We guard depots and business parks at night, and small fires there are often found too late. We want a wheeled security patrol robot that walks the rounds for a guard and can put out a small fire itself.

1. Route: doorways 950 mm clear. No longer than 1,000 mm while travelling. It must turn round in a 1.2 m aisle.
2. Ground: asphalt, gravel, drain grates and ramps of 6 degrees, at 1.5 m/s or more.
3. It runs on our stock wheels: 135/70 R12 tyres (494 mm across, 138 mm wide) on 4J x 12 rims, with four M12 x 1.5 nuts with 60 degree cones on a 100 mm circle and a 60 mm pilot.
4. It watches all round, day and night, looks ahead from above 1 m, and finds heat ahead.
5. Fire: one 3 kg charge of dry powder at 14 bar, in a cylinder 130 mm across. It throws 3 m, and reaches the floor from 1.5 m ahead. Site staff change the cylinder in 15 minutes with hand tools.
6. Eight hours on a charge at a mean draw of 160 W.
7. It charges itself at our 48 V docks. Their sprung contacts are 90 mm apart, 280 mm above the floor, and reach 80 mm out. It may arrive 25 mm off to the side.
8. Emergency stop to IEC 60204-1, at rest within 4 m from top speed. No stop or power failure may tip it over.
9. Parked, it withstands a push of 200 N at 1.2 m height from any side.
10. With its main battery dead, two people can roll it away.
11. Rain, and 0 to 40 °C.
12. No more than 140 kg, for our vans' tail lifts.
13. 40 a year. Aim for a build cost of EUR 16,000 each, and no more than EUR 8,000 of tooling in all.

**Design reasoning**

## What the route and the stock wheel leave open

I size loads at the 140 kg limit. A 6 degree ramp asks 140 × 9.81 × sin 6° × 0.247 = 35 N m, or 18 N m at each of two wheels. The stock tyre is large for this robot, so the number of tyres settles the layout.

| Choice | Taken | Alternative | Why it loses |
|---|---|---|---|
| Running gear | two driven tyres, self-balancing | four driven tyres | two 494 mm tyres in line with a 16 mm gap are 1,004 mm long; over 838 mm of width the diagonal is 1,308 mm, and the aisle is 1,200 |
| | | two tyres and castors | a castor small enough to swivel under the body digs into gravel, and takes weight off the driven tyres |
| Parking | two legs ahead, two behind | front legs only | the centre of mass lies about 4 mm ahead of the axle, so a push backward meets less than 5 N m |
| Emergency stop | balance, brake, land, then cut torque | cut torque at once | at speed the body drops forward and lands hard |
| Covers | folded sheet and printed nylon | moulded shells | one mould of this size costs more than the whole tooling budget |

Balancing costs control work and a complicated stop. I accept both for the short footprint.

## Keeping wheel shocks out of the reducer

Each wheel has a 48 V, 750 W servo motor with a brake, and a 20:1 planetary reducer. Rated torque is 2.39 × 20 × 0.92 = 44 N m, and the peak is 130 N m. The ramp takes 18; the rest is for catching the balance.

A wheel bolted to the reducer's shaft would overhang its face by 74 mm. At 3 g a wheel carries 2,060 N, which makes 152 N m, or over 200 MPa at the spline's root, reversed every turn. So the wheel runs on a hub shaft of its own, in two 35 × 62 × 14 angular contact bearings back to back. A turned sleeve holds bearings and reducer on one axis. A short spline inside the bearing pair passes torque alone.

## Standing still, and tipping without falling

Four self-locking screw actuators with 140 mm of stroke stand 386 mm ahead of the axle and 306 mm behind it. They need no power to hold. The weakest direction for a push is diagonal, over one rear foot and one tyre, 278 mm from the centre of mass. At a light 115 kg that resists 115 × 9.81 × 0.278 = 314 N m; the brief's push makes 240.

If the brakes shut on the move, the body must land on something that rolls. Two 65 mm rollers touch at 17 degrees of forward lean, two more at 24 degrees backward. Climbing 6 degrees takes about 6 degrees of lean past the vertical, so 12 from the ramp. That leaves 5 before the rollers touch, of which the 1,000 mm length allows only 2 for speeding up, and steep ramps run out of lean before they run out of torque.

I allow 4 kN for a forward landing, about three times the weight. The bow that carries legs and rollers plugs into two 28 × 2.5 mm sockets. Where a socket leaves the chassis it bends with (3,825 × 0.214 − 1,170 × 0.222) / 2 = 280 N m, which is 238 MPa. S235 would yield, so the sockets are S355.

A backward landing is still open. The same 4 kN at 24 degrees would put 338 MPa on the rear sockets, and (3,654 × 0.164 − 1,627 × 0.168) / 2 = 163 N m, or 282 MPa, on the skid's 22 × 2 mm tube where it enters them. That load has to be worked out, and unless it proves lower, the skid must change from S235 to S355.

## A stop that keeps its balance

The stop button disables the nozzle at once and drives the trigger back. The balance loop leans the body back and brakes for 2.5 s. A timer without firmware then lowers the legs: 140 mm at 45 mm/s is 3.1 s. Their end contacts close 25 mm early, and 0.6 s later torque goes off, 5.7 s after the button. A 48 V buffer module carries the same sequence if the main battery drops out.

## Powder from a standard cylinder

The 3 kg cylinder, 130 mm across and at 14 bar, lies in a pod on the left side; its hose is rated for 25 bar. An actuator presses its own lever valve with 400 N, so no second valve stands in the powder's way to clog. The cylinder needs a pickup tube for lying use.

The nozzle tilts from 10 to 120 degrees off upright. With its pivot at 768 mm, the lowest aim meets the floor 768 / tan 30° = 1,330 mm from the pivot. About 1 kg at 180 mm asks 1.8 N m of a self-locking gearmotor rated at 7. The powder enters along the tilt axis through a swivel, so the hose does not bend with the nozzle. Sideways aim comes from turning the robot before it parks.

## Skins and frame without moulds

| Pieces | Material | Process and what it asks |
|---|---|---|
| Tub, tray, drive plates, posts, beams, lid carriers | mild steel S235 | laser, fold, saw, weld; sleeve pilots milled after welding |
| Sockets, front bow | structural steel S355 | sawn or bent tube |
| Skid, bumpers | mild steel S235 | bent tube |
| Body panels, fenders, pod shell, shelf | aluminium 5052-H32 | laser and fold; straight bends, inside radius of one thickness |
| Wheel sleeves, nozzle hub, tube, tip and swivel | aluminium 6061-T6 | turned |
| Hub shafts | alloy steel 42CrMo4 | turned, broached |
| Head, bezel, chest panel, lamp housing, nozzle covers | PA12 | nylon powder printing, painted |
| Leg guides | acetal (POM) | laser |

The skins cover about 3 m². In 2 mm aluminium that is 16 kg; in steel of that thickness it would be 47 kg and would break the mass limit.

## Power, sensors and wiring

Eight hours at 160 W is 1,280 Wh. A 48 V, 30 Ah battery holds 1,440, and falls short once age has taken more than 11% of that. So I take 40 Ah, which leaves 48 × 40 × 0.8 = 1,536 Wh when worn to 80%. It weighs 19 kg, 5 more than the smaller one. Its case of 340 × 115 × 280 mm has to hold 175 Wh a litre, as compact LiFePO4 batteries do. It stands behind the axle and balances bow and nozzle, so there is no ballast.

Lidar, depth camera, wide cameras, day and night camera, thermal cameras and ultrasonic sensors are bought. Two wide cameras and a thermal camera sit in the head's cap at 1,341 mm, where they look over the side camera; their leads come down through the neck. So are drives, actuators and computer. The wheel motors' cables stay low in the hull; most cables that climb past the electronics shelf do so at its front edge or through a window in it. The lead of the nozzle's thermal camera loops outside, under the hub.

## Build and service order

Weld and coat the frame, then add drives, power parts and battery. Hull sides, extinguisher, shelf, right wall, belly, bow and skid follow, then front, nozzle, rear and shoulder cover. Hatch, pod shell and wheels come last, because they come off most. Eleven screws free the pod shell; a thumb screw, two clamps, the hose tail and the gauge's lead then free the cylinder.

## Check against the brief

| Target | Verdict |
|---|---|
| 950 mm doorway | met: 838 mm |
| 1,000 mm long | met up to 8 degrees of forward lean: 899 mm upright with the nozzle stowed, 990 mm at 8 degrees; the controller holds the lean to that, so 2 degrees, not 5, are left for speeding up on the ramp |
| 1.2 m aisle | met: the nozzle cover's corner sweeps 1,075 mm |
| 1.5 m/s | met: 464°/s × 0.247 m = 2.0 m/s |
| Ramps, gravel, grates | torque and lean suffice on 6 degrees; ground to be tested |
| Stock wheels | met on the hub: four M12 × 1.5 studs on a 100 mm circle, and a 59.9 mm pilot for the 60 mm bore; the rims' offset, drawn as 12 mm, isn't in the brief and has to be asked of the buyer |
| All-round view | to be tested by day and by night: the head's neck shades about 90 degrees of the lidar behind; a camera and two ultrasonic sensors fill in. With infra-red lamps only on the camera that looks ahead, the sides would rest on the lidar at night, so the three wide cameras have them too. Each sees 150 degrees: left and right from 90 − 75 = 15 to 165 degrees off straight ahead, the rear one from 180 − 75 = 105 on; the camera that looks ahead fills the 30 degrees between |
| Forward view above 1 m | met: lowest head camera at 1,174 mm |
| Heat ahead | met: one thermal camera looks along the nozzle, which stands nearly upright when stowed; levelled, it makes the robot 1,126 mm long, so it serves only at a halt. A second one, fixed in the head, looks ahead on patrol. It sees 42 degrees in height, so the floor from 1,341 / tan 21° = 3,490 mm on, and 56 across on 256 pixels, so one pixel covers 42 mm at 10 m |
| Throw 3 m | to be tested |
| Floor from 1.5 m | met: 1.24 m ahead of the bow |
| Cylinder change in 15 minutes | to be tested |
| 8 hours | met on paper: worn to 80%, the battery leaves 1,536 Wh for 1,280, 20% spare; at 0 °C to be tested; the infra-red lamps, the second thermal camera and the second controller draw on it too, so the mean draw has to be measured |
| Dock | met: pads 69 mm wide at the face, 90 mm apart, at 280 mm; the rear rollers stand out 57 mm past them, within the contacts' 80; arriving 25 mm off leaves 69 / 2 − 25 = 9.5 mm of pad beside a contact's middle, enough for contacts up to 19 mm wide |
| Stop within 4 m, no fall | to be tested; I estimate 3.2 m from 2 m/s; missed if the controller itself fails, until a second one can take over. By IEC 60204-1 this is a stop of category 1; the risk assessment that must allow 5.7 to 7 s of wheel torque has still to be made |
| 200 N push | 261 N by calculation, with the centre of mass midway across; the pod draws it to the left and costs some of that, and 200 N allows a shift of about 80 mm; to be tested |
| Dead robot | to be tested: a key winds up the legs, and a key switch opens the brakes while the buffer has charge; a 24 V inlet beside the key switch lets an outside battery open them after that |
| Rain, 0 to 40 °C | to be tested |
| 140 kg | to be weighed: estimates run from 115 to 131 kg, and the second controller will add up to 2 |
| Cost | not costed; sheet, printed covers and bought units serve it, but neither the EUR 16,000 nor the EUR 8,000 of tooling is shown: pieces, bought units, welding jigs and the hub's broach have to be priced before release |

Weak spots: wheel torque stays on for 5.7 s after the button, and for 7 s if a leg is held up. If the controller itself fails, the robot comes down on its rollers, and a hard landing may leave the bow bent. A second controller with its own inertial unit and its own power stage for the legs must take over the balance and land it on its legs; how the two watch each other, and where the second one's parts stand, has still to be worked out, and the handover has to be tested. A wheel driver that fails still shuts the brakes and drops the robot on its rollers, so that landing has to be tested from top speed. Re-aiming sideways means lifting the legs first.

The model that follows doesn't have the second controller yet, and that holds up its release.

design.py (build123d, millimetres) builds the pieces and their assembly, and ends with product, the parts list, where each made piece names the folder of its shop programs. Its other words: bodies: what moves as one, the first standing still; joins: how the copies of a body hold; joints: a tree, each at 0 in the pose drawn; couples: gears, screws, belts and cables; followers: pushed along until they touch; rolls: how it runs on the floor; cables: drawn only; order: each copy with the way it comes from, and how far; show: about six seconds of the product at work; along: threaded on before the wire is fixed; yearly: how many are made in a year; spec: the ratings, loads, sizes and flows of such a product; drives: what moves each axis; tools: tool points with their payload; balances: it walks, flies, swims or balances; unit: two parts of one bought reducer or screw. Part 1 of 5:

FILE: design.py
"""Two-wheeled, self-balancing fire and security patrol robot. It faces -y; +x is its left side."""

import math

from build123d import *


# ---------------------------------------------------------------- sheet and screws
SKIN = 2  # aluminium panels; every bend has an inside radius of one thickness
STEEL = 3  # chassis sheet
LIP = 22  # flanges that take the panel screws
EDGE = 11  # from a panel's edge to its screws
SEAM, GAP = 0.3, 0.6  # at a folded panel's own corners, and between two panels
WALL = 3  # printed covers
CLEAR = {3: 3.4, 4: 4.5, 5: 5.5, 6: 6.6, 8: 9}
LOOSE = {4: 5.4, 5: 6.5}  # holes of covers: they take up the scatter of bends and welds, and let the gaps be set
CLINCH_HOLE = {3: 4.2, 4: 5.4, 5: 6.4, 6: 8.7}
PILOT = 3.4  # for 4.2 tapping screws in PA12
GROMMET_HOLE, HOSE_HOLE = 14, 20

# ---------------------------------------------------------------- wheels and drives (z runs outward along the axle)
AXLE_Y, TYRE_R, TYRE_W, TRACK = 30, 247, 138, 700
RIM_R, RIM_FLANGE_R, RIM_W = 152, 166, 102  # 4J x 12
TREAD_PITCHES, TREAD_DEPTH, SIPE_W = 56, 5, 1.2  # a sipe lies between each two slots
WHEEL_PCD, WHEEL_PILOT, WHEEL_DISC = 100, 60, 4  # 4 x 100 car wheel: M12 x 1.5 studs, and nuts with 60 degree cones
STUD_OUT, STUD_HOLE, CONE_FROM, CONE_TO, WHEEL_NUT_H = 26, 14, 2, 7, 20  # from the hub's face
STUD_HEAD, STUD_KNURL, STUD_SEAT = (18, 3.5), (12.6, 7), 12.5  # diameter and length; the reamed hole that the knurl bites into
MOTOR_TAIL, MOTOR_FACE, MOTOR_SIZE, MOTOR_PCD = 6, 158, 80, 90  # 80 mm servo frame
REDUCER_FACE, REDUCER_D, REDUCER_PILOT, REDUCER_PCD, REDUCER_SHAFT, RATIO = 276, 90, 68, 80, 22, 20
BEARING_BORE, BEARING_D, BEARING_W = 35, 62, 14  # 7007, back to back
BEARING_AT, SPACER_L = 292, 16
BEARING_END = BEARING_AT + 2 * BEARING_W + SPACER_L
CLIP_D, CLIP_T, CLIP_GROOVE = 65, 2, 2.15  # groove to DIN 472, 62 x 2
SEAL_AT, SEAL_BORE, SEAL_W = 340, 45, 7
SLEEVE_SPIGOT, SLEEVE_FLANGE_D, SLEEVE_FLANGE_T, SLEEVE_PCD = 124, 164, 10, 146
SLEEVE_D, SLEEVE_NOSE_D, SLEEVE_END, SLEEVE_THROAT = 104, 96, 348, 56
HUB_START, HUB_FLANGE_AT, HUB_FACE, HUB_END, HUB_D = 282, 354, 362, 370, 124
HUB_SPLINED_FROM, HUB_SPLINED_TO, HUB_MOUTH, HUB_HOLLOW = 299, 318, 23, 28
SPLINE_MODULE, SPLINE_TEETH, SPLINE_ANGLE = 1.25, 16, 30  # DIN 5480, 22 x 1.25 x 30 x 16
SPACE_OVER, TOOTH_UNDER = 0.04, 0.03  # fit 9H/8f: the hub's spaces are that much wider, the reducer's teeth that much thinner than the nominal tooth
HUB_NUT_D, HUB_NUT_FACE, HUB_NUT_W, HUB_PITCH = 52, 44, 8, 1.5  # DIN 981 KM 7, M35 x 1.5
HUB_RELIEF = (BEARING_AT - 1, 3, 32.7)  # the end of the nut's thread: start, width, diameter

# ---------------------------------------------------------------- hull and torso (the rear mirrors the front
HULL_X, FRONT_Y = 231, 260
CREASE, WAIST, KNEE, KEEL = (-FRONT_Y, 617), (-226, 527), (-308, 353), (-164, 150)  # (y, z) down the front
BELLY_TOP = 396  # where the red panel meets the black one
LEFT_X, RIGHT_X, TORSO_TOP = 245, -295, 1011
RIGHT_LOW, RIGHT_HIGH, RIGHT_TOP_X, LEFT_HIGH = 700, 983, -255, 1000
SHOULDER_X, SHOULDER_Z, DECK_X, DECK_FRONT, DECK_REAR, DECK_Z = 233, 1013, 190, -176, 115, 1150
HULL_BOLTS = (103, 55)  # fore and aft of the axle, and above and below it
FENDER_Z, FENDER_HALF, FENDER_X, FENDER_RAKE = 594, 180, 409, 23
SKIRT_X, SKIRT_BEND, SKIRT_LOW, FLAP_LOW, FLAP_TAIL = 418, 548, 498, 475, 426
FLAP_TAB, FLAP_TAB_L = (549, 567), 22  # the front flap's tab: its heights on the flap, and its length
HATCH, HATCH_Z, GASKET_T, GASKET_SQUEEZED = (400, 150), 821, 2, 1.4
SPONGE_W, SPONGE_H, LEDGE_X = 4, 6.5, 220  # the seal under the shoulder cover, and the ledges that carry it
FAN_AT, FAN_SIZE, FAN_T, FAN_PITCH = (0, 962), 80, 25, 71.5
ISOLATOR_AT, RELEASE_AT, REAR_SENSOR_Z, REAR_SONAR_X, INLET_Z = (-200, 700), (200, 700), 650, 120, 572

# ---------------------------------------------------------------- frame
PLATE_T, PLATE_HALF, PLATE_LOW = 6, 156, 152
PLATE_X = HULL_X - SKIN - PLATE_T  # inner face of the drive plates
TUB_HALF, TUB_LOW, TUB_T = 150, 162, 2
TUB_WINDOW = ((100, 203), (170, 48, 15))  # for the motors' cables: centre (x, z); sides and corner radius
TUBE, TUBE_WALL, POST_Y, POST_FOOT, BEAM_Z = 25, 1.5, 108, 320, (755, 935)
POD_PLATE_T = 5
BEAM_FROM, BEAM_TO = RIGHT_X + SKIN + POD_PLATE_T, LEFT_X - SKIN - POD_PLATE_T
SOCKET_D, SOCKET_WALL, SOCKET_HALF, SOCKET_SCREW_Y, CORE_D, CORE_L = 28, 2.5, 278, 240, 17.8, 40
TRAY_X, TRAY_REAR = 197, 222
RUNNER_W, RUNNER_H, RUNNER_T, RUNNER_Y = 37, 22, 2, (100, 275)  # the battery slides out on these, over the belly panel's edge
CARRIER_X, CARRIER_Y, CARRIER_T, CARRIER_EARS, LID_SCREW_Z = 218, 15, 4, 148, 1072
CARRIER_WEB = 28  # its height between the ears
LIFTING_HOLE, LIFTING_Z = 10, BEAM_Z[1] + TUBE / 2 + CARRIER_WEB / 2  # close to the welds on the beams: for four shackles with 8 mm pins, with the shoulder cover off
SHELF_X, SHELF_FRONT, SHELF_REAR, SHELF_SCREWS = 194, -140, 215, ((-178, -1), (178, -1), (52, 1), (178, 1))
SHELF_WINDOW, TRAY_WINDOW = ((-70, 40), (160, 30, 12)), ((85, -10), (70, 70, 15))  # for cables: centre; sides and corner radius

# ---------------------------------------------------------------- stand, and the skid that mirrors it at the rear
STAND_X, STAND_Z, STAND_Y, STAND_LOW, STAND_D, STAND_WALL, STAND_R, STAND_ROOT = 151, 365, -410, 147, 22, 2, 36, 215
STAND_PLATE_REAR, STAND_SHELF_Z, STAND_SHELF_T = -332, 186, 5
BUMPER_Z, BUMPER_X, BUMPER_Y, BUMPER_COPE, COPE_D = 302, 262, -366, 5, 22.1
LEG_X, LEG_Y, LEG_D, LEG_TUBE, LEG_STROKE, LEG_PIN_Z, LEG_EYE = 110, -356, 20, 28, 140, 391, 20
LEG_CONTACT = 25  # a leg's end contact is closed over that much of its stroke: on loaded tyres the foot lands before the stroke ends
LUG_T, GUIDE_T, GUIDE_SCREW = 8, 10, (17, -31)
SKID_IN, SKID_UP = 20, 25  # the skid is that much shorter and higher: it leaves the body room to lean back and brake
# Anti-tip rollers catch the body at 17 degrees forward and 24 backward, before a bow can dig in: with the brakes shut it rolls out on them
FRONT_ROLLER, REAR_ROLLER = (37, -364, 143), (113, 442, 197)  # the middle of the left one
ROLLER_D, ROLLER_W, ROLLER_HUB, ARM_T, ARM_END, ARM_CORNER = 65, 28, (8.2, 12, 30), 4, 12, 8  # each runs between two arms
DOCK_SIZE, DOCK_Z, DOCK_PITCH, CABLE_WAY_X = (180, 60, 12), 280, 150, 122
SOCKET_Z = STAND_Z + STAND_D / 2 + SOCKET_WALL - SOCKET_D / 2  # a screw draws each tube against the top of its socket
TRAY_Z = SOCKET_Z + SOCKET_D / 2 + STEEL
SHELF_Z = BEAM_Z[0] + TUBE / 2 + POD_PLATE_T + SKIN

# ---------------------------------------------------------------- pod and nozzle
POD_X, POD_Z, POD_HALF_W, POD_HALF_H, POD_CHAMFER, POD_LIP = 264, 751, 142, 130, 72, 19
BRACKET_H, BRACKET_L, BRACKET_HALF, BRACKET_T, RIB_T, RIB_PITCH = 118, 86, 54, 3, 6, 34
CYLINDER_X, CYLINDER_D, CYLINDER_Y, CLAMP_Y = 325, 130, (-85, 240), (10, 170)  # 3 kg extinguisher
VALVE_Y, LEVER_PIN, LEVER_OPEN, GRIP_Y, GRIP_SIZE = -112, (-143, -16), 20, -107, (16, 8)  # the grip is the valve's fixed handle
FORK_Z, FORK_T, FORK_PITCH, FORK_TAP, KEEPER_D = 800, 10, 48, 12, 20
TRIGGER_X, TRIGGER_Z, TRIGGER_Y, TRIGGER_STROKE, TRIGGER_GUIDE, PRESSER_D = 297, 845, (-140, -40), 35, -33, 14
TRIGGER_GAP, TRIGGER_ADJUST = 2, 3  # idle travel before the lever, and what the slots give each way to set it
PIVOT, NOZZLE_LEAN, NOZZLE_RANGE = (POD_X, -333, 768), 10, 110
COVER_GAP, COVER_W, COVER_H, COVER_DIAGONAL, COVER_DEEP, COVER_RIM = 36, 116, 106, 158, 117, 14
COVER_LUGS = ((75, 96), (99, 72))
NOZZLE_BASE_T, NOZZLE_BASE_SCREWS = 5, ((58, 56), (58, -26))
CHEEK_X, CHEEK_T, CHEEK_PCD, CHEEK_FEET, TIE_AT = 32, 12, 44, (28, -52), (14, -76)
CHEEK_HEADS = ((-13, -43), (3, -44))  # two screws in the inboard cheek, under the hub
CHEEK_BACK = -FRONT_Y - NOZZLE_BASE_T - PIVOT[1]
JOURNAL, JOURNAL_BEARING, JOURNAL_W, SPIGOT_D, SPIGOT_END = 20, 32, 7, 16, 56  # 6804
BEARING_FLOAT, CHEEK_THROAT, SWIVEL_PILOT = 1, 28, 3  # room for a wave washer behind the outboard bearing; the swivel centres in the throat
ORING_AT, ORING_ROOT, ORING_GROOVE = 48, 12.5, 2.6  # squeezes a 12.5 x 2 ring by 12%
BARREL_D, BARREL_FLANGE_D, PORT_FLAT, AGENT_BORE, SET_SCREW_AT = 58, 80, 24, 9, -21
SWIVEL_D, SWIVEL_L, SWIVEL_PORT, SWIVEL_FLAT, BARB_THREAD = 56, 28, 17, 26, 12
NOZZLE_THREAD, NOZZLE_BORE, NOZZLE_D, NOZZLE_ROOT_D = 20, 12, 24, 33  # M20 x 1.5
SIGHT_AT, NUT_AT, TIP_AT, TIP_END = 140, 208, 230, 318
SIGHT_SIZE, SIGHT_BACK, MOUNT_D, MOUNT_PITCH = (54, 54, 84), 30, 34, 27
SIGHT_GRIP, SIGHT_TAP, SIGHT_ACCESS = 11, 6, 6  # wall under the screws' heads; depth of the camera's own M3 threads; holes for heads and key
HOSE_Z, HOSE_D, HOSE_BORE, HOSE_R, OUTLET_AT, BARB_BORE = 674, 16, 10, 40, 18, 8

# ---------------------------------------------------------------- faceted covers: the right half of each outline, from the bottom up
CHEST_BASE, CHEST_FACE = ((95, 634), (126, 666), (169, 941), (117, 996)), ((72, 664), (99, 688), (133, 956), (107, 983))
CHEST_WALL, CHEST_DEEP, CHEST_SCREWS = 14, 36, ((108, 975), (88, 660))
GUIDE_W, GUIDE_SHEET = 9, 2
GUIDE_LOOP = ((55, 699), (65, 710), (94, 947))
GUIDE_BARS = (((-88, 912), (-56, 947)), ((-88, 912), (-3, 947)), ((-88, 912), (83, 861)), ((-56, 947), (83, 861)), ((-3, 947), (-82, 850)), ((-82, 850), (83, 861)))
BEZEL_BASE, BEZEL_FACE, BEZEL_DEEP = ((133, 6), (152, 43), (100, 147), (86, 157)), ((121, 15), (135, 40), (94, 123), (83, 134)), 40
SCREEN, SCREEN_AT, BEZEL_SCREWS, SCREEN_SCREWS = (152, 84), 71, ((118, 26), (70, 138)), ((90, 45), (90, 97))
SCREEN_FLANGE, SCREEN_GAP, BEAD = (166, 94), 0.5, 3  # its gasket lies on this flange; gap round it and the depth camera; beads of sealant
LAMP_BASE, LAMP_FACE, LAMP_FLANGE, LAMP_H, LAMP_DEEP, LAMP_UP, LAMP_SCREWS = 155, 125, 173, 68, 44, 3, (165, 27)
LED, SONAR_X, SONAR_D = (60, 50), 94, 38
SIDE_PANEL, SIDE_PANEL_AT = (378, 236, 22), (-67, 854)
SPEAKER_AT, SPEAKER_PITCH = (0, 848), 84

# ---------------------------------------------------------------- head (z from the deck) and side camera
HEAD_PLAN, CROWN_PLAN, HEAD_H, HEAD_CROWN = ((58, -142), (107, -126), (107, 44), (90, 56)), ((44, -136), (80, -116), (80, 44), (66, 55)), 76, 84
CAP_PLAN, CAP_CHIN, CAP_LOW, CAP_EAVES, CAP_TOP = ((48, -141), (87, -135), (87, 34), (56, 56)), ((40, -138), (62, -112), (66, 14), (52, 54)), 148, 161, 217
NECK_X, NECK_Y, NECK_SCREWS = 50, (-6, 54), ((38, 42), (38, 4))
LIDAR_Y, LIDAR_D, LIDAR_FOOT, LIDAR_H, LIDAR_WINDOW, LIDAR_PCD = -55, 120, 62, 110, (87, 146), 80
LIDAR_PAD, LIDAR_WAY, DRAIN_D = 2, 30, 6  # it stands on pads, and its well drains to the rear
DEPTH_CAMERA, DEPTH_Z, DEPTH_PITCH, DEPTH_HANGERS = (92, 25, 20), 24, 45, (25, -98)
EYE_Z, EYE_D, HEAT_D = 191, 30, 20  # cameras in the cap, above the lidar's top
HEAD_SCREWS = ((98, -100), (98, 30))
HANDLE_X, HANDLE_Y, HANDLE_PITCH, ANTENNA_AT, GNSS_AT = 140, -47, 96, (108, 64), (110, 92)
DECK_SCREW_Y = -128
CAMERA_AXIS, BOSS_D, BOSS_END, DRUM_AF, DRUM_END, SERVO_D = (-10, 1069), 92, 236, 100, 340, 60
CAMERA_SIZE, CAMERA_X, CAMERA_FOOT, CAMERA_NOSE, CAMERA_RANGE = (76, 74, 130), 259, 8, 60, 45

# ---------------------------------------------------------------- bought electrics: centre (x, y), or (x, z) for driver and resistor on the tub's walls; size; pitch of the fixing holes
BATTERY = ((0, 163), (340, 115, 280), (358, 80))
IMU = ((0, 10), (40, 40, 22), (52, 0))
FUSE = ((-85, -10), (70, 30, 32), (84, 0))
CONTACTOR = ((-90, -95), (60, 56, 62), (74, 0))
BUS = ((32, -85), (120, 44, 28), (134, 0))
DRIVER = ((72, 292), (120, 90, 34), (132, 70))
RESISTOR = ((0, 290), (160, 50, 26), (176, 0))
COMPUTER = ((-70, 135), (196, 140, 58), (212, 100))
ROUTER = ((118, 168), (110, 84, 28), (124, 50))
CONVERTER_12 = ((70, -48), (74, 74, 32), (0, 88))
CONVERTER_24 = ((152, -48), (74, 74, 48), (0, 88))
BUFFER = ((119, 50), (120, 84, 72), (134, 50))
SAFETY_RELAY = ((95, -120), (100, 34, 45), (114, 0))
BOARD = ((-85, -43), (200, 110, 1.6), (190, 100))
BOARD_LIFT, PLUG_H = 8, 7
BOARD_HOLES = [Pos(k * BOARD[2][0] / 2, s * BOARD[2][1] / 2) for k in (-1, 0, 1) for s in (-1, 1)]
BOARD_PLUGS = {  # the middle of each upright, keyed header
    "right rear leg": (-79, -46), "right leg": (-58, -46), "left leg": (-38, -46), "left rear leg": (-17, -46), "trigger": (20, -46), "nozzle": (54, -46),
    "camera servo": (76, -46), "safety relay": (84, -20), "contactor": (26, 0), "head lamp": (39, 0), "status lamp": (51, 0), "fan": (63, 0),
    "supply": (-79, 45), "back-up": (90, -5), "right driver": (-50, 47), "left driver": (-24, 47), "inertial unit": (14, 47), "battery": (29, 47), "computer": (44, 47),
    "buffer": (59, 47), "pressure switch": (78, 47),
    "right rear sonar": (90, 36), "left rear sonar": (90, 26), "right sonar": (90, 16), "left sonar": (90, 6)}

CENTRED_UP = (Align.CENTER, Align.CENTER, Align.MIN)
CENTRED_DOWN = (Align.CENTER, Align.CENTER, Align.MAX)
FLIP = Rot(180, 0, 0)
SIDES = (1, -1)


# ================================================================ modelling helpers
def seat(at, out):
    """Where a screw's head bears; z points out of the work."""
    return Location(Plane(at, z_dir=out))


def frame(at, x_dir, z_dir):
    return Location(Plane(at, x_dir=x_dir, z_dir=z_dir))


def under(seats, depth):
    """The same places on the far side of the work, facing the other way: for nuts."""
    return [s * Pos(0, 0, -depth) * FLIP for s in seats]


def within(place, seats):
    """Seats in the coordinates of the piece that stands at place."""
    return [place.inverse() * s for s in seats]


def circle_of(count, pcd, z, start=0):
    return [Rot(0, 0, start + 360 * k / count) * Pos(pcd / 2, 0, z) for k in range(count)]


def grid_of(pitch, z=0):
    return [Pos(x, y, z) for x in sorted({-pitch[0] / 2, pitch[0] / 2}) for y in sorted({-pitch[1] / 2, pitch[1] / 2})]


def whole(half):
    """A symmetric outline from its right half."""
    return [*half, *((-x, y) for x, y in reversed(half))]


def between(a, b, z):
    """The first coordinate of the line a to b at height z."""
    return a[0] + (b[0] - a[0]) * (z - a[1]) / (b[1] - a[1])


def inset(points, by):
    """A polygon with its edges moved inward; by is one size, or one for each edge."""
    corners = [Vector(*p) for p in points]
    by = by if isinstance(by, (list, tuple)) else [by] * len(corners)
    turn = math.copysign(1, sum(a.cross(b).Z for a, b in zip(corners, corners[1:] + corners[:1])))
    inward = [Vector(0, 0, turn).cross(b - a).normalized() for a, b in zip(corners, corners[1:] + corners[:1])]
    moved = []
    for k, corner in enumerate(corners):
        m, n = inward[k - 1], inward[k]
        skew = m.cross(n).Z
        moved.append((corner.X + (by[k - 1] * n.Y - by[k] * m.Y) / skew, corner.Y + (by[k] * m.X - by[k - 1] * n.X) / skew))
    return moved


def outline(points, mode=Mode.ADD):
    """A polygon in the open sketch, whichever way round its corners are given."""
    points = list(points)
    area = sum(a[0] * b[1] - a[1] * b[0] for a, b in zip(points, points[1:] + points[:1]))
    Polygon(*(points if area > 0 else points[::-1]), align=None, mode=mode)


def profile(points, plane=Plane.XY, radius=0):
    with BuildSketch(plane) as sketch:
        outline(points)
        if radius:
            fillet(sketch.vertices(), radius)
    return sketch.sketch


def turn(points, mode=Mode.ADD):
    """Revolves (radius, z) corners about z."""
    revolve(profile(points, Plane.XZ), Axis.Z, mode=mode)


def block(x, y, z, mode=Mode.ADD):
    with Locations((min(x), min(y), min(z))):
        Box(abs(x[1] - x[0]), abs(y[1] - y[0]), abs(z[1] - z[0]), align=Align.MIN, mode=mode)


def pegs(seats, d, height):
    with Locations(*seats):
        Cylinder(d / 2, height, align=CENTRED_UP)


def drill(seats, d, depth, start=0):
    with Locations(*[s * Pos(0, 0, -start) for s in seats]):
        Cylinder(d / 2, depth, align=CENTRED_DOWN, mode=Mode.SUBTRACT)


def window(seats, w, h, radius, depth):
    with BuildSketch(*[Plane(s) for s in seats]) as sketch:
        RectangleRounded(w, h, radius)
    extrude(sketch.sketch, -depth, mode=Mode.SUBTRACT)


def normal_of(facet):
    return sum((a.cross(b) for a, b in zip(facet, facet[1:] + facet[:1])), Vector()).normalized()


def lip(a, b, toward, width=LIP, back=(0, 0)):
    """A flange on the edge a to b, cut back from the edge's ends."""
    a, b, out = Vector(a), Vector(b), Vector(toward).normalized() * width
    a, b = a + (b - a).normalized() * back[0], b - (b - a).normalized() * back[1]
    return [a, b, b + out, a + out]


def folded(facets, outward, t=SKIN):
    """Folded sheet from the facets of its outer face. The first faces outward; each later one hangs by its first edge
    on an earlier one. Facets that meet without a bend are trimmed to a corner seam."""
    facets = [[Vector(p) for p in facet] for facet in facets]
    if normal_of(facets[0]).dot(Vector(outward)) < 0:
        facets[0].reverse()
    edges_of = lambda facet: list(zip(facet, facet[1:] + facet[:1]))

    def shared(a, b, c, d):
        way = (b - a).normalized()
        low, high = sorted(((c - a).dot(way), (d - a).dot(way)))
        return max((c - a).cross(way).length, (d - a).cross(way).length) < 0.01 and min(high, (b - a).length) - max(low, 0) > 1

    trims, bends = [[0] * len(facet) for facet in facets], []
    for child, facet in enumerate(facets[1:], 1):
        parent, k = next((i, k) for i in range(child) for k, edge in enumerate(edges_of(facets[i])) if shared(*edge, *facet[:2]))
        a, b = edges_of(facets[parent])[k]
        if (b - a).dot(facet[1] - facet[0]) > 0:
            facet[:] = [facet[1], facet[0], *facet[:1:-1]]
        n, m = normal_of(facets[parent]), normal_of(facet)
        angle, convex = n.get_angle(m), n.cross(m).dot(b - a) > 0
        trims[parent][k] = trims[child][0] = (2 * t if convex else t) * math.tan(math.radians(angle / 2))
        bends.append((parent, k, child, angle, convex))
    for i, facet in enumerate(facets):
        for k, edge in enumerate(edges_of(facet)):
            for other in facets:
                if other is not facet and not trims[i][k] and any(shared(*edge, *e) for e in edges_of(other)):
                    trims[i][k] = t * math.tan(math.radians(normal_of(facet).get_angle(normal_of(other)) / 2)) + SEAM / 2
    planes = [Plane(facet[0], x_dir=facet[1] - facet[0], z_dir=normal_of(facet)) for facet in facets]
    flats = [inset([tuple(plane.to_local_coords(p))[:2] for p in facet], by) for plane, facet, by in zip(planes, facets, trims)]
    corners = [[plane.from_local_coords(p) for p in flat] for plane, flat in zip(planes, flats)]
    with BuildPart() as sheet:
        for plane, flat in zip(planes, flats):
            extrude(profile(flat, plane), t, dir=-plane.z_dir)
        for parent, k, child, angle, convex in bends:
            a, b = edges_of(corners[parent])[k]
            way, n = (b - a).normalized(), planes[parent].z_dir
            low, high = max((corners[child][1] - a).dot(way), 0), min((corners[child][0] - a).dot(way), (b - a).length)
            section = profile([(low, 0), (high, 0), (high, -t), (low, -t)], Plane(a, x_dir=way, z_dir=way.cross(n)))
            revolve(section, Axis(a - n * 2 * t, way) if convex else Axis(a + n * t, -way), angle)
    return sheet.part


def tube_along(points, radius, d, bore):
    """A bent tube through the corners of its centre line."""
    with BuildPart() as tube:
        with BuildLine() as path:
            FilletPolyline(*points, radius=radius)
        with BuildSketch(Plane(points[0], z_dir=Vector(points[1]) - Vector(points[0]))):
            Circle(d / 2)
            if bore:
                Circle(bore / 2, mode=Mode.SUBTRACT)
        sweep(path=path.wire())
    return tube.part


# ================================================================ places
AXLES = [frame((0, AXLE_Y, TYRE_R), (0, s, 0), (s, 0, 0)) for s in SIDES]
ENDS = [Rot(0, 0, 0), Rot(0, 0, 180)]  # front, rear
ACROSS = frame((0, 0, 0), (0, 1, 0), (1, 0, 0))  # sketches in (y, z), extruded to the left
FRONT = frame((0, -FRONT_Y, 0), (1, 0, 0), (0, -1, 0))  # sketches in (x, z) on the front
REAR = frame((0, FRONT_Y, 0), (-1, 0, 0), (0, 1, 0))
DECK = Pos(0, 0, DECK_Z)


def on_hull(a, b, z, x=0, end=1):
    """A place on the hull's facet from a down to b, at height z; end is 1 at the front and -1 at the rear."""
    return frame((x, end * between(a, b, z), z), (end, 0, 0), (0, end * (b[1] - a[1]), a[0] - b[0]))


def on_shoulder(side, y, z):
    foot, top = (SHOULDER_X, SHOULDER_Z), (DECK_X, DECK_Z)
    return frame((side * between(foot, top, z), y, z), (0, side, 0), (side * (DECK_Z - SHOULDER_Z), 0, SHOULDER_X - DECK_X))


BROW = frame((0, -FRONT_Y, SHOULDER_Z), (1, 0, 0), (0, SHOULDER_Z - DECK_Z, FRONT_Y + DECK_FRONT))
NAPE = frame((0, (FRONT_Y + DECK_REAR) / 2, (SHOULDER_Z + DECK_Z) / 2), (-1, 0, 0), (0, DECK_Z - SHOULDER_Z, FRONT_Y - DECK_REAR))
LAMP = on_hull(CREASE, WAIST, (CREASE[1] + WAIST[1]) / 2) * Pos(0, LAMP_UP, 0)
STANDS = [Pos(), ENDS[1] * Pos(0, SKID_IN, 0)]  # stand, skid
DOCK = STANDS[1] * frame((0, STAND_Y - STAND_D / 2 - STEEL, DOCK_Z), (1, 0, 0), (0, -1, 0))  # the rear face of the skid's plate
CARRIERS = [Pos(0, CARRIER_Y, 0) * end for end in ENDS]
POD_TOP = POD_Z + POD_HALF_H
BRACKETS = [Pos(LEFT_X, s * POST_Y, POD_TOP) for s in SIDES]
POD_FACE = FRONT * Pos(POD_X, POD_Z, 0)
COVERS = [POD_FACE * end for end in ENDS]  # outboard, inboard
TILT = frame(PIVOT, (0, 1, 0), (1, 0, 0))  # z along the tilt axis, x to the rear, y up
NOZZLE_HUB = TILT * Rot(0, 0, NOZZLE_LEAN)
NOZZLE = Pos(*PIVOT) * Rot(NOZZLE_LEAN, 0, 0)  # z along the tube
SWIVEL = TILT * Pos(0, 0, CHEEK_X + CHEEK_T)
TILT_MOTOR = TILT * FLIP * Pos(0, 0, CHEEK_X + CHEEK_T)
HOSE_X = POD_X + CHEEK_X + CHEEK_T + SWIVEL_PORT
BARBS = [seat((HOSE_X, PIVOT[1], PIVOT[2] - SWIVEL_FLAT), (0, 0, -1)), seat((CYLINDER_X, VALVE_Y, POD_Z - OUTLET_AT), (0, 0, -1))]  # swivel, valve
CYLINDER = frame((CYLINDER_X, 0, POD_Z), (1, 0, 0), (0, -1, 0))  # z toward the valve, y up
LEVER = frame((CYLINDER_X, LEVER_PIN[0], POD_Z + LEVER_PIN[1]), (1, 0, 0), (0, 0, 1)) * Rot(LEVER_OPEN, 0, 0)
LEVER_T = 10
LEVER_Y = LEVER_PIN[0] - (TRIGGER_Z - POD_Z - LEVER_PIN[1]) * math.tan(math.radians(LEVER_OPEN))  # at the presser's height
PRESSER_Y = LEVER_Y - (LEVER_T + PRESSER_D) / 2 / math.cos(math.radians(LEVER_OPEN)) - TRIGGER_GAP
TRIGGER = Pos(TRIGGER_X, 0, TRIGGER_Z)
PRESSER = frame((TRIGGER_X + 7, PRESSER_Y, TRIGGER_Z), (0, 1, 0), (1, 0, 0))
LEGS = [stand * Pos(s * LEG_X, LEG_Y, 0) for stand in STANDS for s in SIDES]  # left, right; then right rear and left rear
LEG_UNITS = [leg * end for leg, end in zip(LEGS, 2 * ENDS)]  # the motors lie inboard
GUIDES = LEGS[:2] + [leg * Pos(0, 0, SKID_UP) for leg in LEGS[2:]]
ROLLERS = [frame((s * x, y, z), (0, s, 0), (s, 0, 0)) for x, y, z in (FRONT_ROLLER, REAR_ROLLER) for s in SIDES]  # z outward along the pin
SIDE = frame((RIGHT_X, *SIDE_PANEL_AT), (0, -1, 0), (-1, 0, 0))
SPEAKER = frame((RIGHT_X + SKIN, *SPEAKER_AT), (0, 1, 0), (1, 0, 0))
FAN = frame((FAN_AT[0], FRONT_Y - SKIN, FAN_AT[1]), (1, 0, 0), (0, -1, 0))
ISOLATOR, RELEASE = (REAR * Pos(-x, z) for x, z in (ISOLATOR_AT, RELEASE_AT))
RELEASE_FEED = RELEASE * Pos(40, 0, 0)  # the inlet for an outside battery
HATCH_PLACE = REAR * Pos(0, HATCH_Z)
REAR_SONARS = [REAR * Pos(-s * REAR_SONAR_X, REAR_SENSOR_Z, WALL - SKIN) for s in SIDES]
REAR_EYE = REAR * Pos(0, REAR_SENSOR_Z, WALL - SKIN)
INLET = on_hull(CREASE, WAIST, INLET_Z, end=-1)
CAMERA_TILT = frame((0, *CAMERA_AXIS), (0, -1, 0), (-1, 0, 0))  # z outward, x forward, y up
CAMERA = frame((-CAMERA_X, CAMERA_AXIS[0] - CAMERA_NOSE, CAMERA_AXIS[1] + DRUM_AF / 2 + CAMERA_FOOT + CAMERA_SIZE[1] / 2), (1, 0, 0), (0, -1, 0))
LIDAR = DECK * Pos(0, LIDAR_Y, LIDAR_FOOT)
DEPTH = DECK * frame((0, HEAD_PLAN[0][1], DEPTH_Z), (1, 0, 0), (0, -1, 0))
EYES = [DECK * seat((s * CAP_PLAN[1][0], 0, EYE_Z), (s, 0, 0)) for s in SIDES]  # they look to the sides
HEAT = DECK * frame((0, CAP_PLAN[0][1], EYE_Z), (1, 0, 0), (0, -1, 0))
HANDLES = [DECK * Pos(s * HANDLE_X, HANDLE_Y, 0) for s in SIDES]
ANTENNA, GNSS = DECK * Pos(*ANTENNA_AT, 0), DECK * Pos(*GNSS_AT, 0)
on_tray = lambda unit: Pos(*unit[0], TRAY_Z)
on_shelf = lambda unit: Pos(*unit[0], SHELF_Z)
BATTERY_PLACE = on_tray(BATTERY) * Pos(0, 0, RUNNER_H)
RUNNERS = [Pos(s * BATTERY[2][0] / 2, 0, TRAY_Z) for s in SIDES]
TUB_WINDOWS = [frame((s * TUB_WINDOW[0][0], TUB_HALF, TUB_WINDOW[0][1]), (1, 0, 0), (0, 1, 0)) for s in SIDES]
DRIVERS = [frame((s * DRIVER[0][0], TUB_HALF, DRIVER[0][1]), (-1, 0, 0), (0, 1, 0)) for s in SIDES]
BRAKING = frame((RESISTOR[0][0], -TUB_HALF, RESISTOR[0][1]), (1, 0, 0), (0, -1, 0))
BOARD_PLACE = on_shelf(BOARD) * Pos(0, 0, BOARD_LIFT - SKIN)
EAR_T = 4  # the fixing ears of bought units

# ================================================================ screw seats
RIGHT_SECTION = [(-HULL_X, CREASE[1] + GAP), (RIGHT_X, RIGHT_LOW), (RIGHT_X, RIGHT_HIGH), (RIGHT_TOP_X, TORSO_TOP)]  # (x, z)
POD_HALF = [(POD_HALF_W - POD_CHAMFER, -POD_HALF_H), (POD_HALF_W, POD_CHAMFER - POD_HALF_H), (POD_HALF_W, POD_HALF_H - POD_CHAMFER),
    (POD_HALF_W - POD_CHAMFER, POD_HALF_H)]
POD_SECTION = [(POD_X + u, POD_Z + v) for u, v in POD_HALF]
POD_SCREW_RING = inset(whole(POD_HALF), EDGE)[:4]
POD_SCREWS = [(13, EDGE - POD_HALF_H), *(((a[0] + b[0]) / 2, (a[1] + b[1]) / 2) for a, b in zip(POD_SCREW_RING, POD_SCREW_RING[1:])), (13, POD_HALF_H - EDGE)]
RIGHT_WALL_SCREWS = [(-252, 663), (RIGHT_X + EDGE, 841), (-212, TORSO_TOP - EDGE)]
LEFT_WALL_SCREWS = [(LEFT_X - EDGE, 636), (LEFT_X - EDGE, 960)]
upright = lambda spots, end: [seat((x, -end * FRONT_Y, z), (0, -end, 0)) for x, z in spots]
hull_row = lambda rows, sides, end: [on_hull(a, b, z, s * (HULL_X - EDGE), end) for a, b, z in rows for s in sides]
RED_ROWS = [(CREASE, WAIST, 572), (WAIST, KNEE, 508), (WAIST, KNEE, 417)]
BLACK_ROWS = [(WAIST, KNEE, 386), (KNEE, KEEL, 322), (KNEE, KEEL, 170)]
panel_seats = lambda end: upright(RIGHT_WALL_SCREWS + LEFT_WALL_SCREWS, end) + hull_row(RED_ROWS, SIDES, end)
keel_seats = lambda sides, end: [seat((s * (HULL_X - EDGE), -end * 30, KEEL[1]), (0, 0, -1)) for s in sides]
belly_seats = lambda sides, end: hull_row(BLACK_ROWS, sides, end) + keel_seats(sides, end)
pod_seats = lambda end: upright([(POD_X + u, POD_Z + v) for u, v in POD_SCREWS], end)
hull_bolts = lambda side: [seat((side * HULL_X, AXLE_Y + a * HULL_BOLTS[0], TYRE_R + b * HULL_BOLTS[1]), (side, 0, 0)) for a in SIDES for b in SIDES]
flap_reach = lambda z: FENDER_HALF + (FENDER_Z - z) * math.tan(math.radians(FENDER_RAKE))
FLAP_OUT = Vector(0, -1, 0).rotate(Axis.X, -FENDER_RAKE)  # square to the front flap
TAB_SCREW = Vector(0, AXLE_Y - flap_reach(sum(FLAP_TAB) / 2), sum(FLAP_TAB) / 2) + FLAP_OUT * 13
arch_seats = lambda side: [seat((side * (HULL_X + SKIN), AXLE_Y + 80 * k, FENDER_Z - 13), (side, 0, 0)) for k in range(-2, 3)]  # in the wheel arch
tab_seats = lambda side: [seat((side * (HULL_X + SKIN), TAB_SCREW.Y, TAB_SCREW.Z), (side, 0, 0))]
fender_seats = lambda side: arch_seats(side) + tab_seats(side)
HATCH_HOLES = [Pos(a * (HATCH[0] + LIP) / 2, b * (HATCH[1] + LIP) / 2, SKIN) for a in (-1, 0, 1) for b in (-1, 0, 1) if a or b]
HATCH_SEATS = [HATCH_PLACE * Pos(0, 0, GASKET_SQUEEZED) * at for at in HATCH_HOLES]
LEFT_WALL_SEATS = [seat((LEFT_X, y, z), (1, 0, 0)) for y, z in ((0, 989), (-60, 738), (90, 738))]
BRACKET_WALL_SEATS = [seat((BRACKET_T, y, z), (1, 0, 0)) for y, z in ((0, 108), (-RIB_PITCH / 2, 85), (RIB_PITCH / 2, 85))]
BRACKET_FOOT_SEATS = [Pos(x, y, BRACKET_T) for x, y in ((77, 0), (66, -RIB_PITCH / 2), (66, RIB_PITCH / 2))]
CLAMP_SEATS = [seat((BEAM_TO, y, POD_Z), (-1, 0, 0)) for y in CLAMP_Y]
TRIGGER_SEATS = [frame((BEAM_TO, y, TRIGGER_Z + dz), (0, 1, 0), (-1, 0, 0)) for y in TRIGGER_Y for dz in (-10, 10)]
FORK_SEATS = [seat((BEAM_TO, GRIP_Y + s * FORK_PITCH / 2, FORK_Z), (-1, 0, 0)) for s in SIDES]
KEEPER = Pos(CYLINDER_X + (GRIP_SIZE[0] + KEEPER_D + 1) / 2, GRIP_Y + 11, FORK_Z + FORK_T / 2)
SIDE_SEATS = [seat((RIGHT_X - WALL, s * POST_Y, z), (-1, 0, 0)) for s in SIDES for z in BEAM_Z]
SIDE_NOSE_SEATS = [seat((RIGHT_X - WALL, -230, z), (-1, 0, 0)) for z in BEAM_Z]
SPEAKER_SEATS = under([SPEAKER * at for at in grid_of((SPEAKER_PITCH, SPEAKER_PITCH))], SKIN)
FAN_SEATS = under([FAN * at for at in grid_of((FAN_PITCH, FAN_PITCH))], 2 * SKIN)  # through the hood and the panel
LID_SEATS = [on_shoulder(s, CARRIER_Y + e * CARRIER_EARS + dy, LID_SCREW_Z + dz) for s in SIDES for e in SIDES for dy, dz in ((-7, 0), (7, 0), (0, 10))]
COVER_SEATS = [Pos(u, s * v, WALL) for u, v in COVER_LUGS for s in SIDES]
NOZZLE_BASE_SEATS = [POD_FACE * Pos(s * u, v, NOZZLE_BASE_T) for s in SIDES for u, v in NOZZLE_BASE_SCREWS]
CHEEK_SEATS = [seat((POD_X + s * (CHEEK_X + CHEEK_T / 2), -FRONT_Y, PIVOT[2] + dz), (0, 1, 0)) for s in SIDES for dz in CHEEK_FEET]
TIE_SEATS = [TILT * Pos(*TIE_AT, 0) * side * Pos(0, 0, CHEEK_X + CHEEK_T) for side in (Pos(), FLIP)]
MOUNT_MIDDLE = (SIGHT_AT + NUT_AT) / 2
SIGHT_SEATS = [seat((0, SIGHT_BACK - SIGHT_GRIP, MOUNT_MIDDLE + s * MOUNT_PITCH), (0, -1, 0)) for s in SIDES]  # inside the mount, behind the tube
CHEEK_HEAD_SEATS = [Pos(*at) for at in CHEEK_HEADS]
MOUNT_SET_L = 6
MOUNT_SEATS = [seat((0, -NOZZLE_D / 2 - MOUNT_SET_L, MOUNT_MIDDLE), (0, -1, 0))]
D_SHAFT, D_FLAT, SET_SCREW_L = 12, 5, 20
SET_SCREW = NOZZLE_HUB * seat((0, -D_FLAT - SET_SCREW_L, SET_SCREW_AT), (0, -1, 0))
CHEST_SEATS = under([FRONT * Pos(x, z) for x, z in whole(CHEST_SCREWS)], SKIN)
BEZEL_SEATS = under([BROW * Pos(x, y) for x, y in whole(BEZEL_SCREWS)], SKIN)
SCREEN_SEATS = under([BROW * Pos(x, y, BEZEL_DEEP - 14) for x, y in whole(SCREEN_SCREWS)], 2)
LAMP_SEATS = [LAMP * at for at in grid_of((2 * LAMP_SCREWS[0], 2 * LAMP_SCREWS[1]), WALL)]
LED_SEATS = under([LAMP * at for at in grid_of((LED[0] + 16, 0), LAMP_DEEP - 14)], 2)
HEAD_SEATS = under([DECK * Pos(x, y) for x, y in whole(HEAD_SCREWS)], SKIN)
NECK_SEATS = under([DECK * Pos(x, y, HEAD_CROWN) for x, y in whole(NECK_SCREWS)], WALL)
LIDAR_SEATS = under([LIDAR * at for at in circle_of(3, LIDAR_PCD, 0, 30)], LIDAR_PAD + WALL)
DEPTH_SEATS = under([DEPTH * at for at in grid_of((DEPTH_PITCH, 0), -DEPTH_CAMERA[1])], SKIN)
HANGER_Z = 44
HANGER_SEATS = under([DECK * Pos(s * DEPTH_HANGERS[0], DEPTH_HANGERS[1], HANGER_Z) for s in SIDES], SKIN)
HANDLE_SEATS = under([handle * at for handle in HANDLES for at in grid_of((0, HANDLE_PITCH))], SKIN)
DECK_SEATS = [DECK * Pos(s * HANDLE_X, DECK_SCREW_Y) for s in SIDES]  # these close two spare fixing holes
BOSS_SEATS = under([on_shoulder(-1, CAMERA_AXIS[0] + dy, CAMERA_AXIS[1] + dz) for dy, dz in ((-33, 14), (33, 14), (0, -12))], SKIN)
SERVO_SEATS = [at * FLIP for at in circle_of(2, 40, BOSS_END - 6)]
DRUM_SEATS = circle_of(4, 28, DRUM_END, 45)
CAMERA_SEATS = [seat((s * 13, DRUM_AF / 2 - WALL, CAMERA_X), (0, -1, 0)) for s in SIDES]
DOCK_SEATS = under([DOCK * at for at in grid_of((DOCK_PITCH, 0))], STEEL)
SLEEVE_SEATS = circle_of(8, SLEEVE_PCD, HULL_X - SKIN + SLEEVE_FLANGE_T, 22.5)
REDUCER_SEATS = circle_of(4, REDUCER_PCD, REDUCER_FACE + 60, 45)
MOTOR_SEATS = [at * FLIP for at in circle_of(4, MOTOR_PCD, MOTOR_FACE - 8, 45)]
COLLAR_SEAT = seat((14.5, 4, MOTOR_FACE + 14), (0, 1, 0))
WHEEL_SEATS = circle_of(4, WHEEL_PCD, HUB_FACE)
SOCKET_SEATS = [end * Pos(s * STAND_X, -SOCKET_SCREW_Y, SOCKET_Z + SOCKET_D / 2) for end in ENDS for s in SIDES]
LEG_PINS = [leg * seat((0, LEG_EYE / 2, LEG_PIN_Z), (0, 1, 0)) for leg in LEGS]
FORK_W = ROLLER_HUB[2] + 2 * ARM_T
ROLLER_PINS = [roller * Pos(0, 0, FORK_W / 2) for roller in ROLLERS]
GUIDE_SEATS = [seat((s * GUIDE_SCREW[0], GUIDE_SCREW[1], STAND_SHELF_Z - GUIDE_T), (0, 0, -1)) for s in SIDES]
SHELF_SEATS = [Pos(x, s * POST_Y, SHELF_Z) for x, s in SHELF_SCREWS]
SHELF_PADS = [s * Pos(0, 0, -SKIN - POD_PLATE_T) for s in (*SHELF_SEATS, Pos(SHELF_SCREWS[0][0], POST_Y, SHELF_Z))]  # the last is a rest under the computer
BATTERY_SEATS = [BATTERY_PLACE * at for at in grid_of(BATTERY[2], EAR_T)]
TRAY_SEATS = [on_tray(unit) * at for unit in (IMU, FUSE, CONTACTOR, BUS) for at in grid_of(unit[2], EAR_T)]
TUB_SEATS = [place * at for place, unit in ((DRIVERS[0], DRIVER), (DRIVERS[1], DRIVER), (BRAKING, RESISTOR)) for at in grid_of(unit[2], EAR_T)]
SHELF_UNIT_SEATS = [on_shelf(unit) * at for unit in (COMPUTER, ROUTER, BUFFER, SAFETY_RELAY, CONVERTER_12, CONVERTER_24) for at in grid_of(unit[2], EAR_T)]
STANDOFF_SEATS = [on_shelf(BOARD) * at * Pos(0, 0, -SKIN) for at in BOARD_HOLES]
BOARD_SEATS = [BOARD_PLACE * at * Pos(0, 0, BOARD[1][2]) for at in BOARD_HOLES]


# ================================================================ welded frame
def make_chassis_tub():
    wall = lambda y: [(-PLATE_X, y, TUB_LOW), (PLATE_X, y, TUB_LOW), (PLATE_X, y, SOCKET_Z), (-PLATE_X, y, SOCKET_Z)]
    with BuildPart() as tub:
        add(folded([wall(-TUB_HALF)[:2] + wall(TUB_HALF)[1::-1], wall(-TUB_HALF), wall(TUB_HALF)], (0, 0, -1), TUB_T))
        drill([seat((s * STAND_X, TUB_HALF, SOCKET_Z), (0, 1, 0)) for s in SIDES], SOCKET_D, 2 * TUB_HALF)
        window([Pos(x, -8, TUB_LOW + TUB_T) for x in (-98, 98)], 166, 226, 45, TUB_T)
        window(TUB_WINDOWS, *TUB_WINDOW[1], 2 * TUB_HALF)
        drill(TUB_SEATS, CLINCH_HOLE[4], TUB_T, EAR_T)
    return tub.part


def make_drive_plate():
    """Stands across x, from x = 0."""
    top = TRAY_Z - STEEL
    with BuildPart() as plate:
        extrude(profile(whole([(PLATE_HALF, PLATE_LOW + 4), (PLATE_HALF, top)]), Plane(ACROSS), 8), PLATE_T)
        face = ACROSS * Pos(AXLE_Y, TYRE_R, PLATE_T)
        drill([face], SLEEVE_SPIGOT, PLATE_T)
        drill([face * at for at in circle_of(len(SLEEVE_SEATS), SLEEVE_PCD, 0, 22.5)], 6, PLATE_T)
        drill([face * at for at in grid_of((2 * HULL_BOLTS[0], 2 * HULL_BOLTS[1]))], 5, PLATE_T)
        window([ACROSS * Pos(-112, 240, PLATE_T)], 54, 136, 15, PLATE_T)
        window([ACROSS * Pos(0, 352, PLATE_T)], 150, 26, 12, PLATE_T)
    return plate.part


def square_tube(length):
    with BuildPart() as tube:
        with BuildSketch():
            RectangleRounded(TUBE, TUBE, 3)
            RectangleRounded(TUBE - 2 * TUBE_WALL, TUBE - 2 * TUBE_WALL, 3 - TUBE_WALL, mode=Mode.SUBTRACT)
        extrude(amount=length)
    return tube.part


LOWER_POST, UPPER_POST, BEAM = BEAM_Z[0] - TUBE / 2 - POST_FOOT, BEAM_Z[1] - BEAM_Z[0] - TUBE, BEAM_TO - BEAM_FROM
POSTS = [Pos(a * (PLATE_X - TUBE / 2), b * POST_Y, 0) for a in SIDES for b in SIDES]
BEAMS = {z: [ACROSS * Pos(s * POST_Y, z, BEAM_FROM) for s in (-1, 1)] for z in BEAM_Z}


def make_lower_post():
    return square_tube(LOWER_POST)


def make_upper_post():
    with BuildPart() as post:
        add(square_tube(UPPER_POST))
        drill([seat((TUBE / 2, 0, UPPER_POST / 2), (1, 0, 0))], 5, TUBE)  # vents the tube for welding, and takes a cable tie
    return post.part


BEAM_HOLES = within(BEAMS[BEAM_Z[0]][0], [Pos(x, -POST_Y, BEAM_Z[0] + TUBE / 2) for x in sorted({x for x, _ in SHELF_SCREWS})])


def make_beam():
    """All four beams are drilled alike: the holes clear the tips of the shelf's screws, and vent the tube."""
    with BuildPart() as beam:
        add(square_tube(BEAM))
        drill(BEAM_HOLES, CLEAR[5], TUBE)
    return beam.part


def make_beam_cap():
    """A tapped plate. It closes a beam's end, or lies on a beam under the shelf."""
    with BuildPart() as cap:
        with BuildSketch():
            RectangleRounded(TUBE + 10, TUBE + 10, 4)
        extrude(amount=POD_PLATE_T)
        drill([Pos(0, 0, POD_PLATE_T)], 5, POD_PLATE_T)
    return cap.part


POD_PLATE_TAPS = [s * Pos(0, 0, -SKIN) for s in LEFT_WALL_SEATS] + [b * s * Pos(0, 0, -SKIN - BRACKET_T) for b in BRACKETS for s in BRACKET_WALL_SEATS]


def trigger_slots(start, depth):
    window([s * Pos(0, 0, -start) for s in TRIGGER_SEATS], CLEAR[5] + 2 * TRIGGER_ADJUST, CLEAR[5], 2.7, depth)

def make_pod_plate():
    face = ACROSS * Pos(0, 0, BEAM_TO + POD_PLATE_T)
    with BuildPart() as plate:
        extrude(profile([(-152, 726), (190, 726), (190, 775), (140, 800), (140, 997), (-152, 997)], Plane(face), 8), -POD_PLATE_T)
        window([face * Pos(-4, 922)], 168, 98, 15, POD_PLATE_T)
        window([face * Pos(44, 818)], 132, 70, 15, POD_PLATE_T)
        window([face * Pos(-90, 837)], 60, 44, 15, POD_PLATE_T)
        drill(POD_PLATE_TAPS, 5, POD_PLATE_T)
        drill(CLAMP_SEATS, CLEAR[8], POD_PLATE_T)
        drill(FORK_SEATS, CLEAR[5], POD_PLATE_T)
        trigger_slots(0, POD_PLATE_T)
    return plate.part


CARRIER_TAPS = within(CARRIERS[0], [s * Pos(0, 0, -SKIN) for s in LID_SEATS[:6]])


def make_lid_carrier():
    """Its two ears lie against the inside of the shoulder cover."""
    inside = lambda z: (on_shoulder(1, 0, z) * Pos(0, 0, -SKIN)).position
    low, high = inside(SHOULDER_Z), inside(DECK_Z)
    knee = between((low.Z, low.X), (high.Z, high.X), CARRIER_X)
    foot, tip, near, far = BEAM_Z[1] + TUBE / 2, inside(LID_SCREW_Z + 20), CARRIER_EARS - 16, CARRIER_EARS + 22
    web = [(CARRIER_X, y, z) for y, z in whole([(far, foot), (far, knee), (near, knee), (near - 15, foot + CARRIER_WEB)])]
    ears = [[(CARRIER_X, s * near, knee), (CARRIER_X, s * far, knee), (tip.X, s * (far - 18), tip.Z), (tip.X, s * near, tip.Z)] for s in SIDES]
    with BuildPart() as carrier:
        add(folded([web, *ears], (1, 0, 0), CARRIER_T))
        drill(CARRIER_TAPS, 4, CARRIER_T)
        drill([seat((CARRIER_X, s * POST_Y, LIFTING_Z), (1, 0, 0)) for s in SIDES], LIFTING_HOLE, CARRIER_T)
    return carrier.part


def make_socket():
    """Takes the stand's tube at the front and the skid's at the rear."""
    with BuildPart() as socket:
        turn([(SOCKET_D / 2, -SOCKET_HALF), (SOCKET_D / 2, SOCKET_HALF), (SOCKET_D / 2 - SOCKET_WALL, SOCKET_HALF), (SOCKET_D / 2 - SOCKET_WALL, -SOCKET_HALF)])
        drill(SOCKET_HOLES, 7, SOCKET_D / 2)
    return socket.part


SOCKETS = [frame((s * STAND_X, 0, SOCKET_Z), (1, 0, 0), (0, -1, 0)) for s in SIDES]
SOCKET_HOLES = [seat((0, SOCKET_D / 2, s * SOCKET_SCREW_Y), (0, 1, 0)) for s in SIDES]


def make_tray():
    """Lies on the sockets and on both drive plates, and closes the chassis to a box."""
    wing, narrow = POST_Y - TUBE / 2 - 1, STAND_X + 16
    plan = whole([(narrow, -TUB_HALF), (narrow, -wing), (PLATE_X + PLATE_T / 2, -wing), (PLATE_X + PLATE_T / 2, wing), (TRAY_X, wing), (TRAY_X, TRAY_REAR)])
    with BuildPart() as tray:
        extrude(profile(plan, Plane.XY.offset(TRAY_Z), 6), -STEEL)
        window([Pos(0, 120, TRAY_Z)], 250, 140, 20, STEEL)
        window([Pos(*TRAY_WINDOW[0], TRAY_Z)], *TRAY_WINDOW[1], STEEL)
        drill(TRAY_SEATS, CLINCH_HOLE[4], STEEL, EAR_T)
    return tray.part


def make_battery_runner():
    """A channel with its back up, welded on the tray."""
    top = [(x, y, RUNNER_H) for x, y in whole([(RUNNER_W / 2, y) for y in RUNNER_Y])]
    with BuildPart() as runner:
        add(folded([top, lip(top[0], top[1], (0, 0, -1), RUNNER_H), lip(top[2], top[3], (0, 0, -1), RUNNER_H)], (0, 0, 1), RUNNER_T))
        drill(within(RUNNERS[0], BATTERY_SEATS[2:]), CLINCH_HOLE[6], RUNNER_T, EAR_T)
    return runner.part


def make_shelf():
    deck = [(-SHELF_X, SHELF_FRONT, SHELF_Z), (SHELF_X, SHELF_FRONT, SHELF_Z), (SHELF_X, SHELF_REAR, SHELF_Z), (-SHELF_X, SHELF_REAR, SHELF_Z)]
    with BuildPart() as shelf:
        add(folded([deck, lip(deck[0], deck[1], (0, 0, -1)), lip(deck[2], deck[3], (0, 0, -1), 16)], (0, 0, 1)))
        drill(SHELF_SEATS, LOOSE[5], SKIN)
        drill(SHELF_UNIT_SEATS, CLINCH_HOLE[4], SKIN, EAR_T)
        drill(under(STANDOFF_SEATS, 0), CLINCH_HOLE[3], SKIN)
        window([Pos(*SHELF_WINDOW[0], SHELF_Z)], *SHELF_WINDOW[1], SKIN)
        drill([seat((40 * k, SHELF_FRONT, SHELF_Z - 14), (0, -1, 0)) for k in range(-4, 5)], 5, SKIN)  # for cable ties
    return shelf.part


# ================================================================ wheel drive
SLEEVE_PROFILE = [  # the outside, from the inboard end
    (SLEEVE_SPIGOT / 2 - 1, PLATE_X), (SLEEVE_SPIGOT / 2 - 0.06, PLATE_X + 1), (SLEEVE_SPIGOT / 2 - 0.06, HULL_X - SKIN), (SLEEVE_FLANGE_D / 2, HULL_X - SKIN),
    (SLEEVE_FLANGE_D / 2, HULL_X - SKIN + SLEEVE_FLANGE_T), (SLEEVE_D / 2 + 2, HULL_X - SKIN + SLEEVE_FLANGE_T), (SLEEVE_D / 2, HULL_X - SKIN + SLEEVE_FLANGE_T + 2),
    (SLEEVE_D / 2, REDUCER_FACE + 6), (SLEEVE_NOSE_D / 2, REDUCER_FACE + 14), (SLEEVE_NOSE_D / 2, SLEEVE_END - 1), (SLEEVE_NOSE_D / 2 - 1, SLEEVE_END)]
SLEEVE_MOUTH = [(BEARING_D / 2 + 1, SLEEVE_END), (BEARING_D / 2, SLEEVE_END - 1), (BEARING_D / 2, SEAL_AT), (SLEEVE_THROAT / 2, SEAL_AT)]  # the seal's seat
SLEEVE_BORE = [  # from the inboard end: the reducer's pocket and pilot, and the bearings' seat, which are bored in one chucking
    (REDUCER_D / 2 + 3, PLATE_X), (REDUCER_D / 2 + 2, PLATE_X + 1), (REDUCER_D / 2 + 2, REDUCER_FACE), (REDUCER_PILOT / 2 + 0.5, REDUCER_FACE),
    (REDUCER_PILOT / 2, REDUCER_FACE + 0.5), (REDUCER_PILOT / 2, REDUCER_FACE + 5.5), (BEARING_D / 2 + 1, REDUCER_FACE + 5.5), (BEARING_D / 2, REDUCER_FACE + 6.5),
    (BEARING_D / 2, BEARING_END), (SLEEVE_THROAT / 2, BEARING_END)]


def make_wheel_sleeve():
    with BuildPart() as sleeve:
        turn(SLEEVE_PROFILE + SLEEVE_MOUTH + SLEEVE_BORE[::-1])
        drill([Pos(0, 0, BEARING_AT)], CLIP_D, CLIP_GROOVE)
        drill(SLEEVE_SEATS, CLEAR[6], SLEEVE_FLANGE_T)
        drill(REDUCER_SEATS, CLEAR[6], 61)
        drill([s * FLIP for s in REDUCER_SEATS], 11, SLEEVE_END)
    return sleeve.part


HUB_STEM = [  # from the inboard end: the nut's thread, the bearing seats and the seal's land
    (BEARING_BORE / 2 - 1.2, HUB_START), (BEARING_BORE / 2, HUB_START + 1.2), (BEARING_BORE / 2, BEARING_END), (SEAL_BORE / 2 - 1, BEARING_END),
    (SEAL_BORE / 2, BEARING_END + 2), (SEAL_BORE / 2, HUB_FLANGE_AT - 3), (SEAL_BORE / 2 + 3, HUB_FLANGE_AT), (HUB_D / 2 - 1, HUB_FLANGE_AT), (HUB_D / 2, HUB_FLANGE_AT + 1)]
HUB_HEAD = [(WHEEL_PILOT / 2 - 1.05, HUB_END), (WHEEL_PILOT / 2 - 0.05, HUB_END - 1), (WHEEL_PILOT / 2 - 0.05, HUB_FACE), (HUB_D / 2 - 1, HUB_FACE),
    (HUB_D / 2, HUB_FACE - 1)]
HUB_FLANGE_T, SPLINE_BORE = HUB_FACE - HUB_FLANGE_AT, REDUCER_SHAFT - 2 * SPLINE_MODULE
HUB_BORE = [  # the spline is short, and lies between the bearings, where the hub tilts about it without binding
    (HUB_MOUTH / 2 + 0.5, HUB_START), (HUB_MOUTH / 2, HUB_START + 0.5), (HUB_MOUTH / 2, HUB_SPLINED_FROM - 1), (SPLINE_BORE / 2, HUB_SPLINED_FROM),
    (SPLINE_BORE / 2, HUB_SPLINED_TO)]
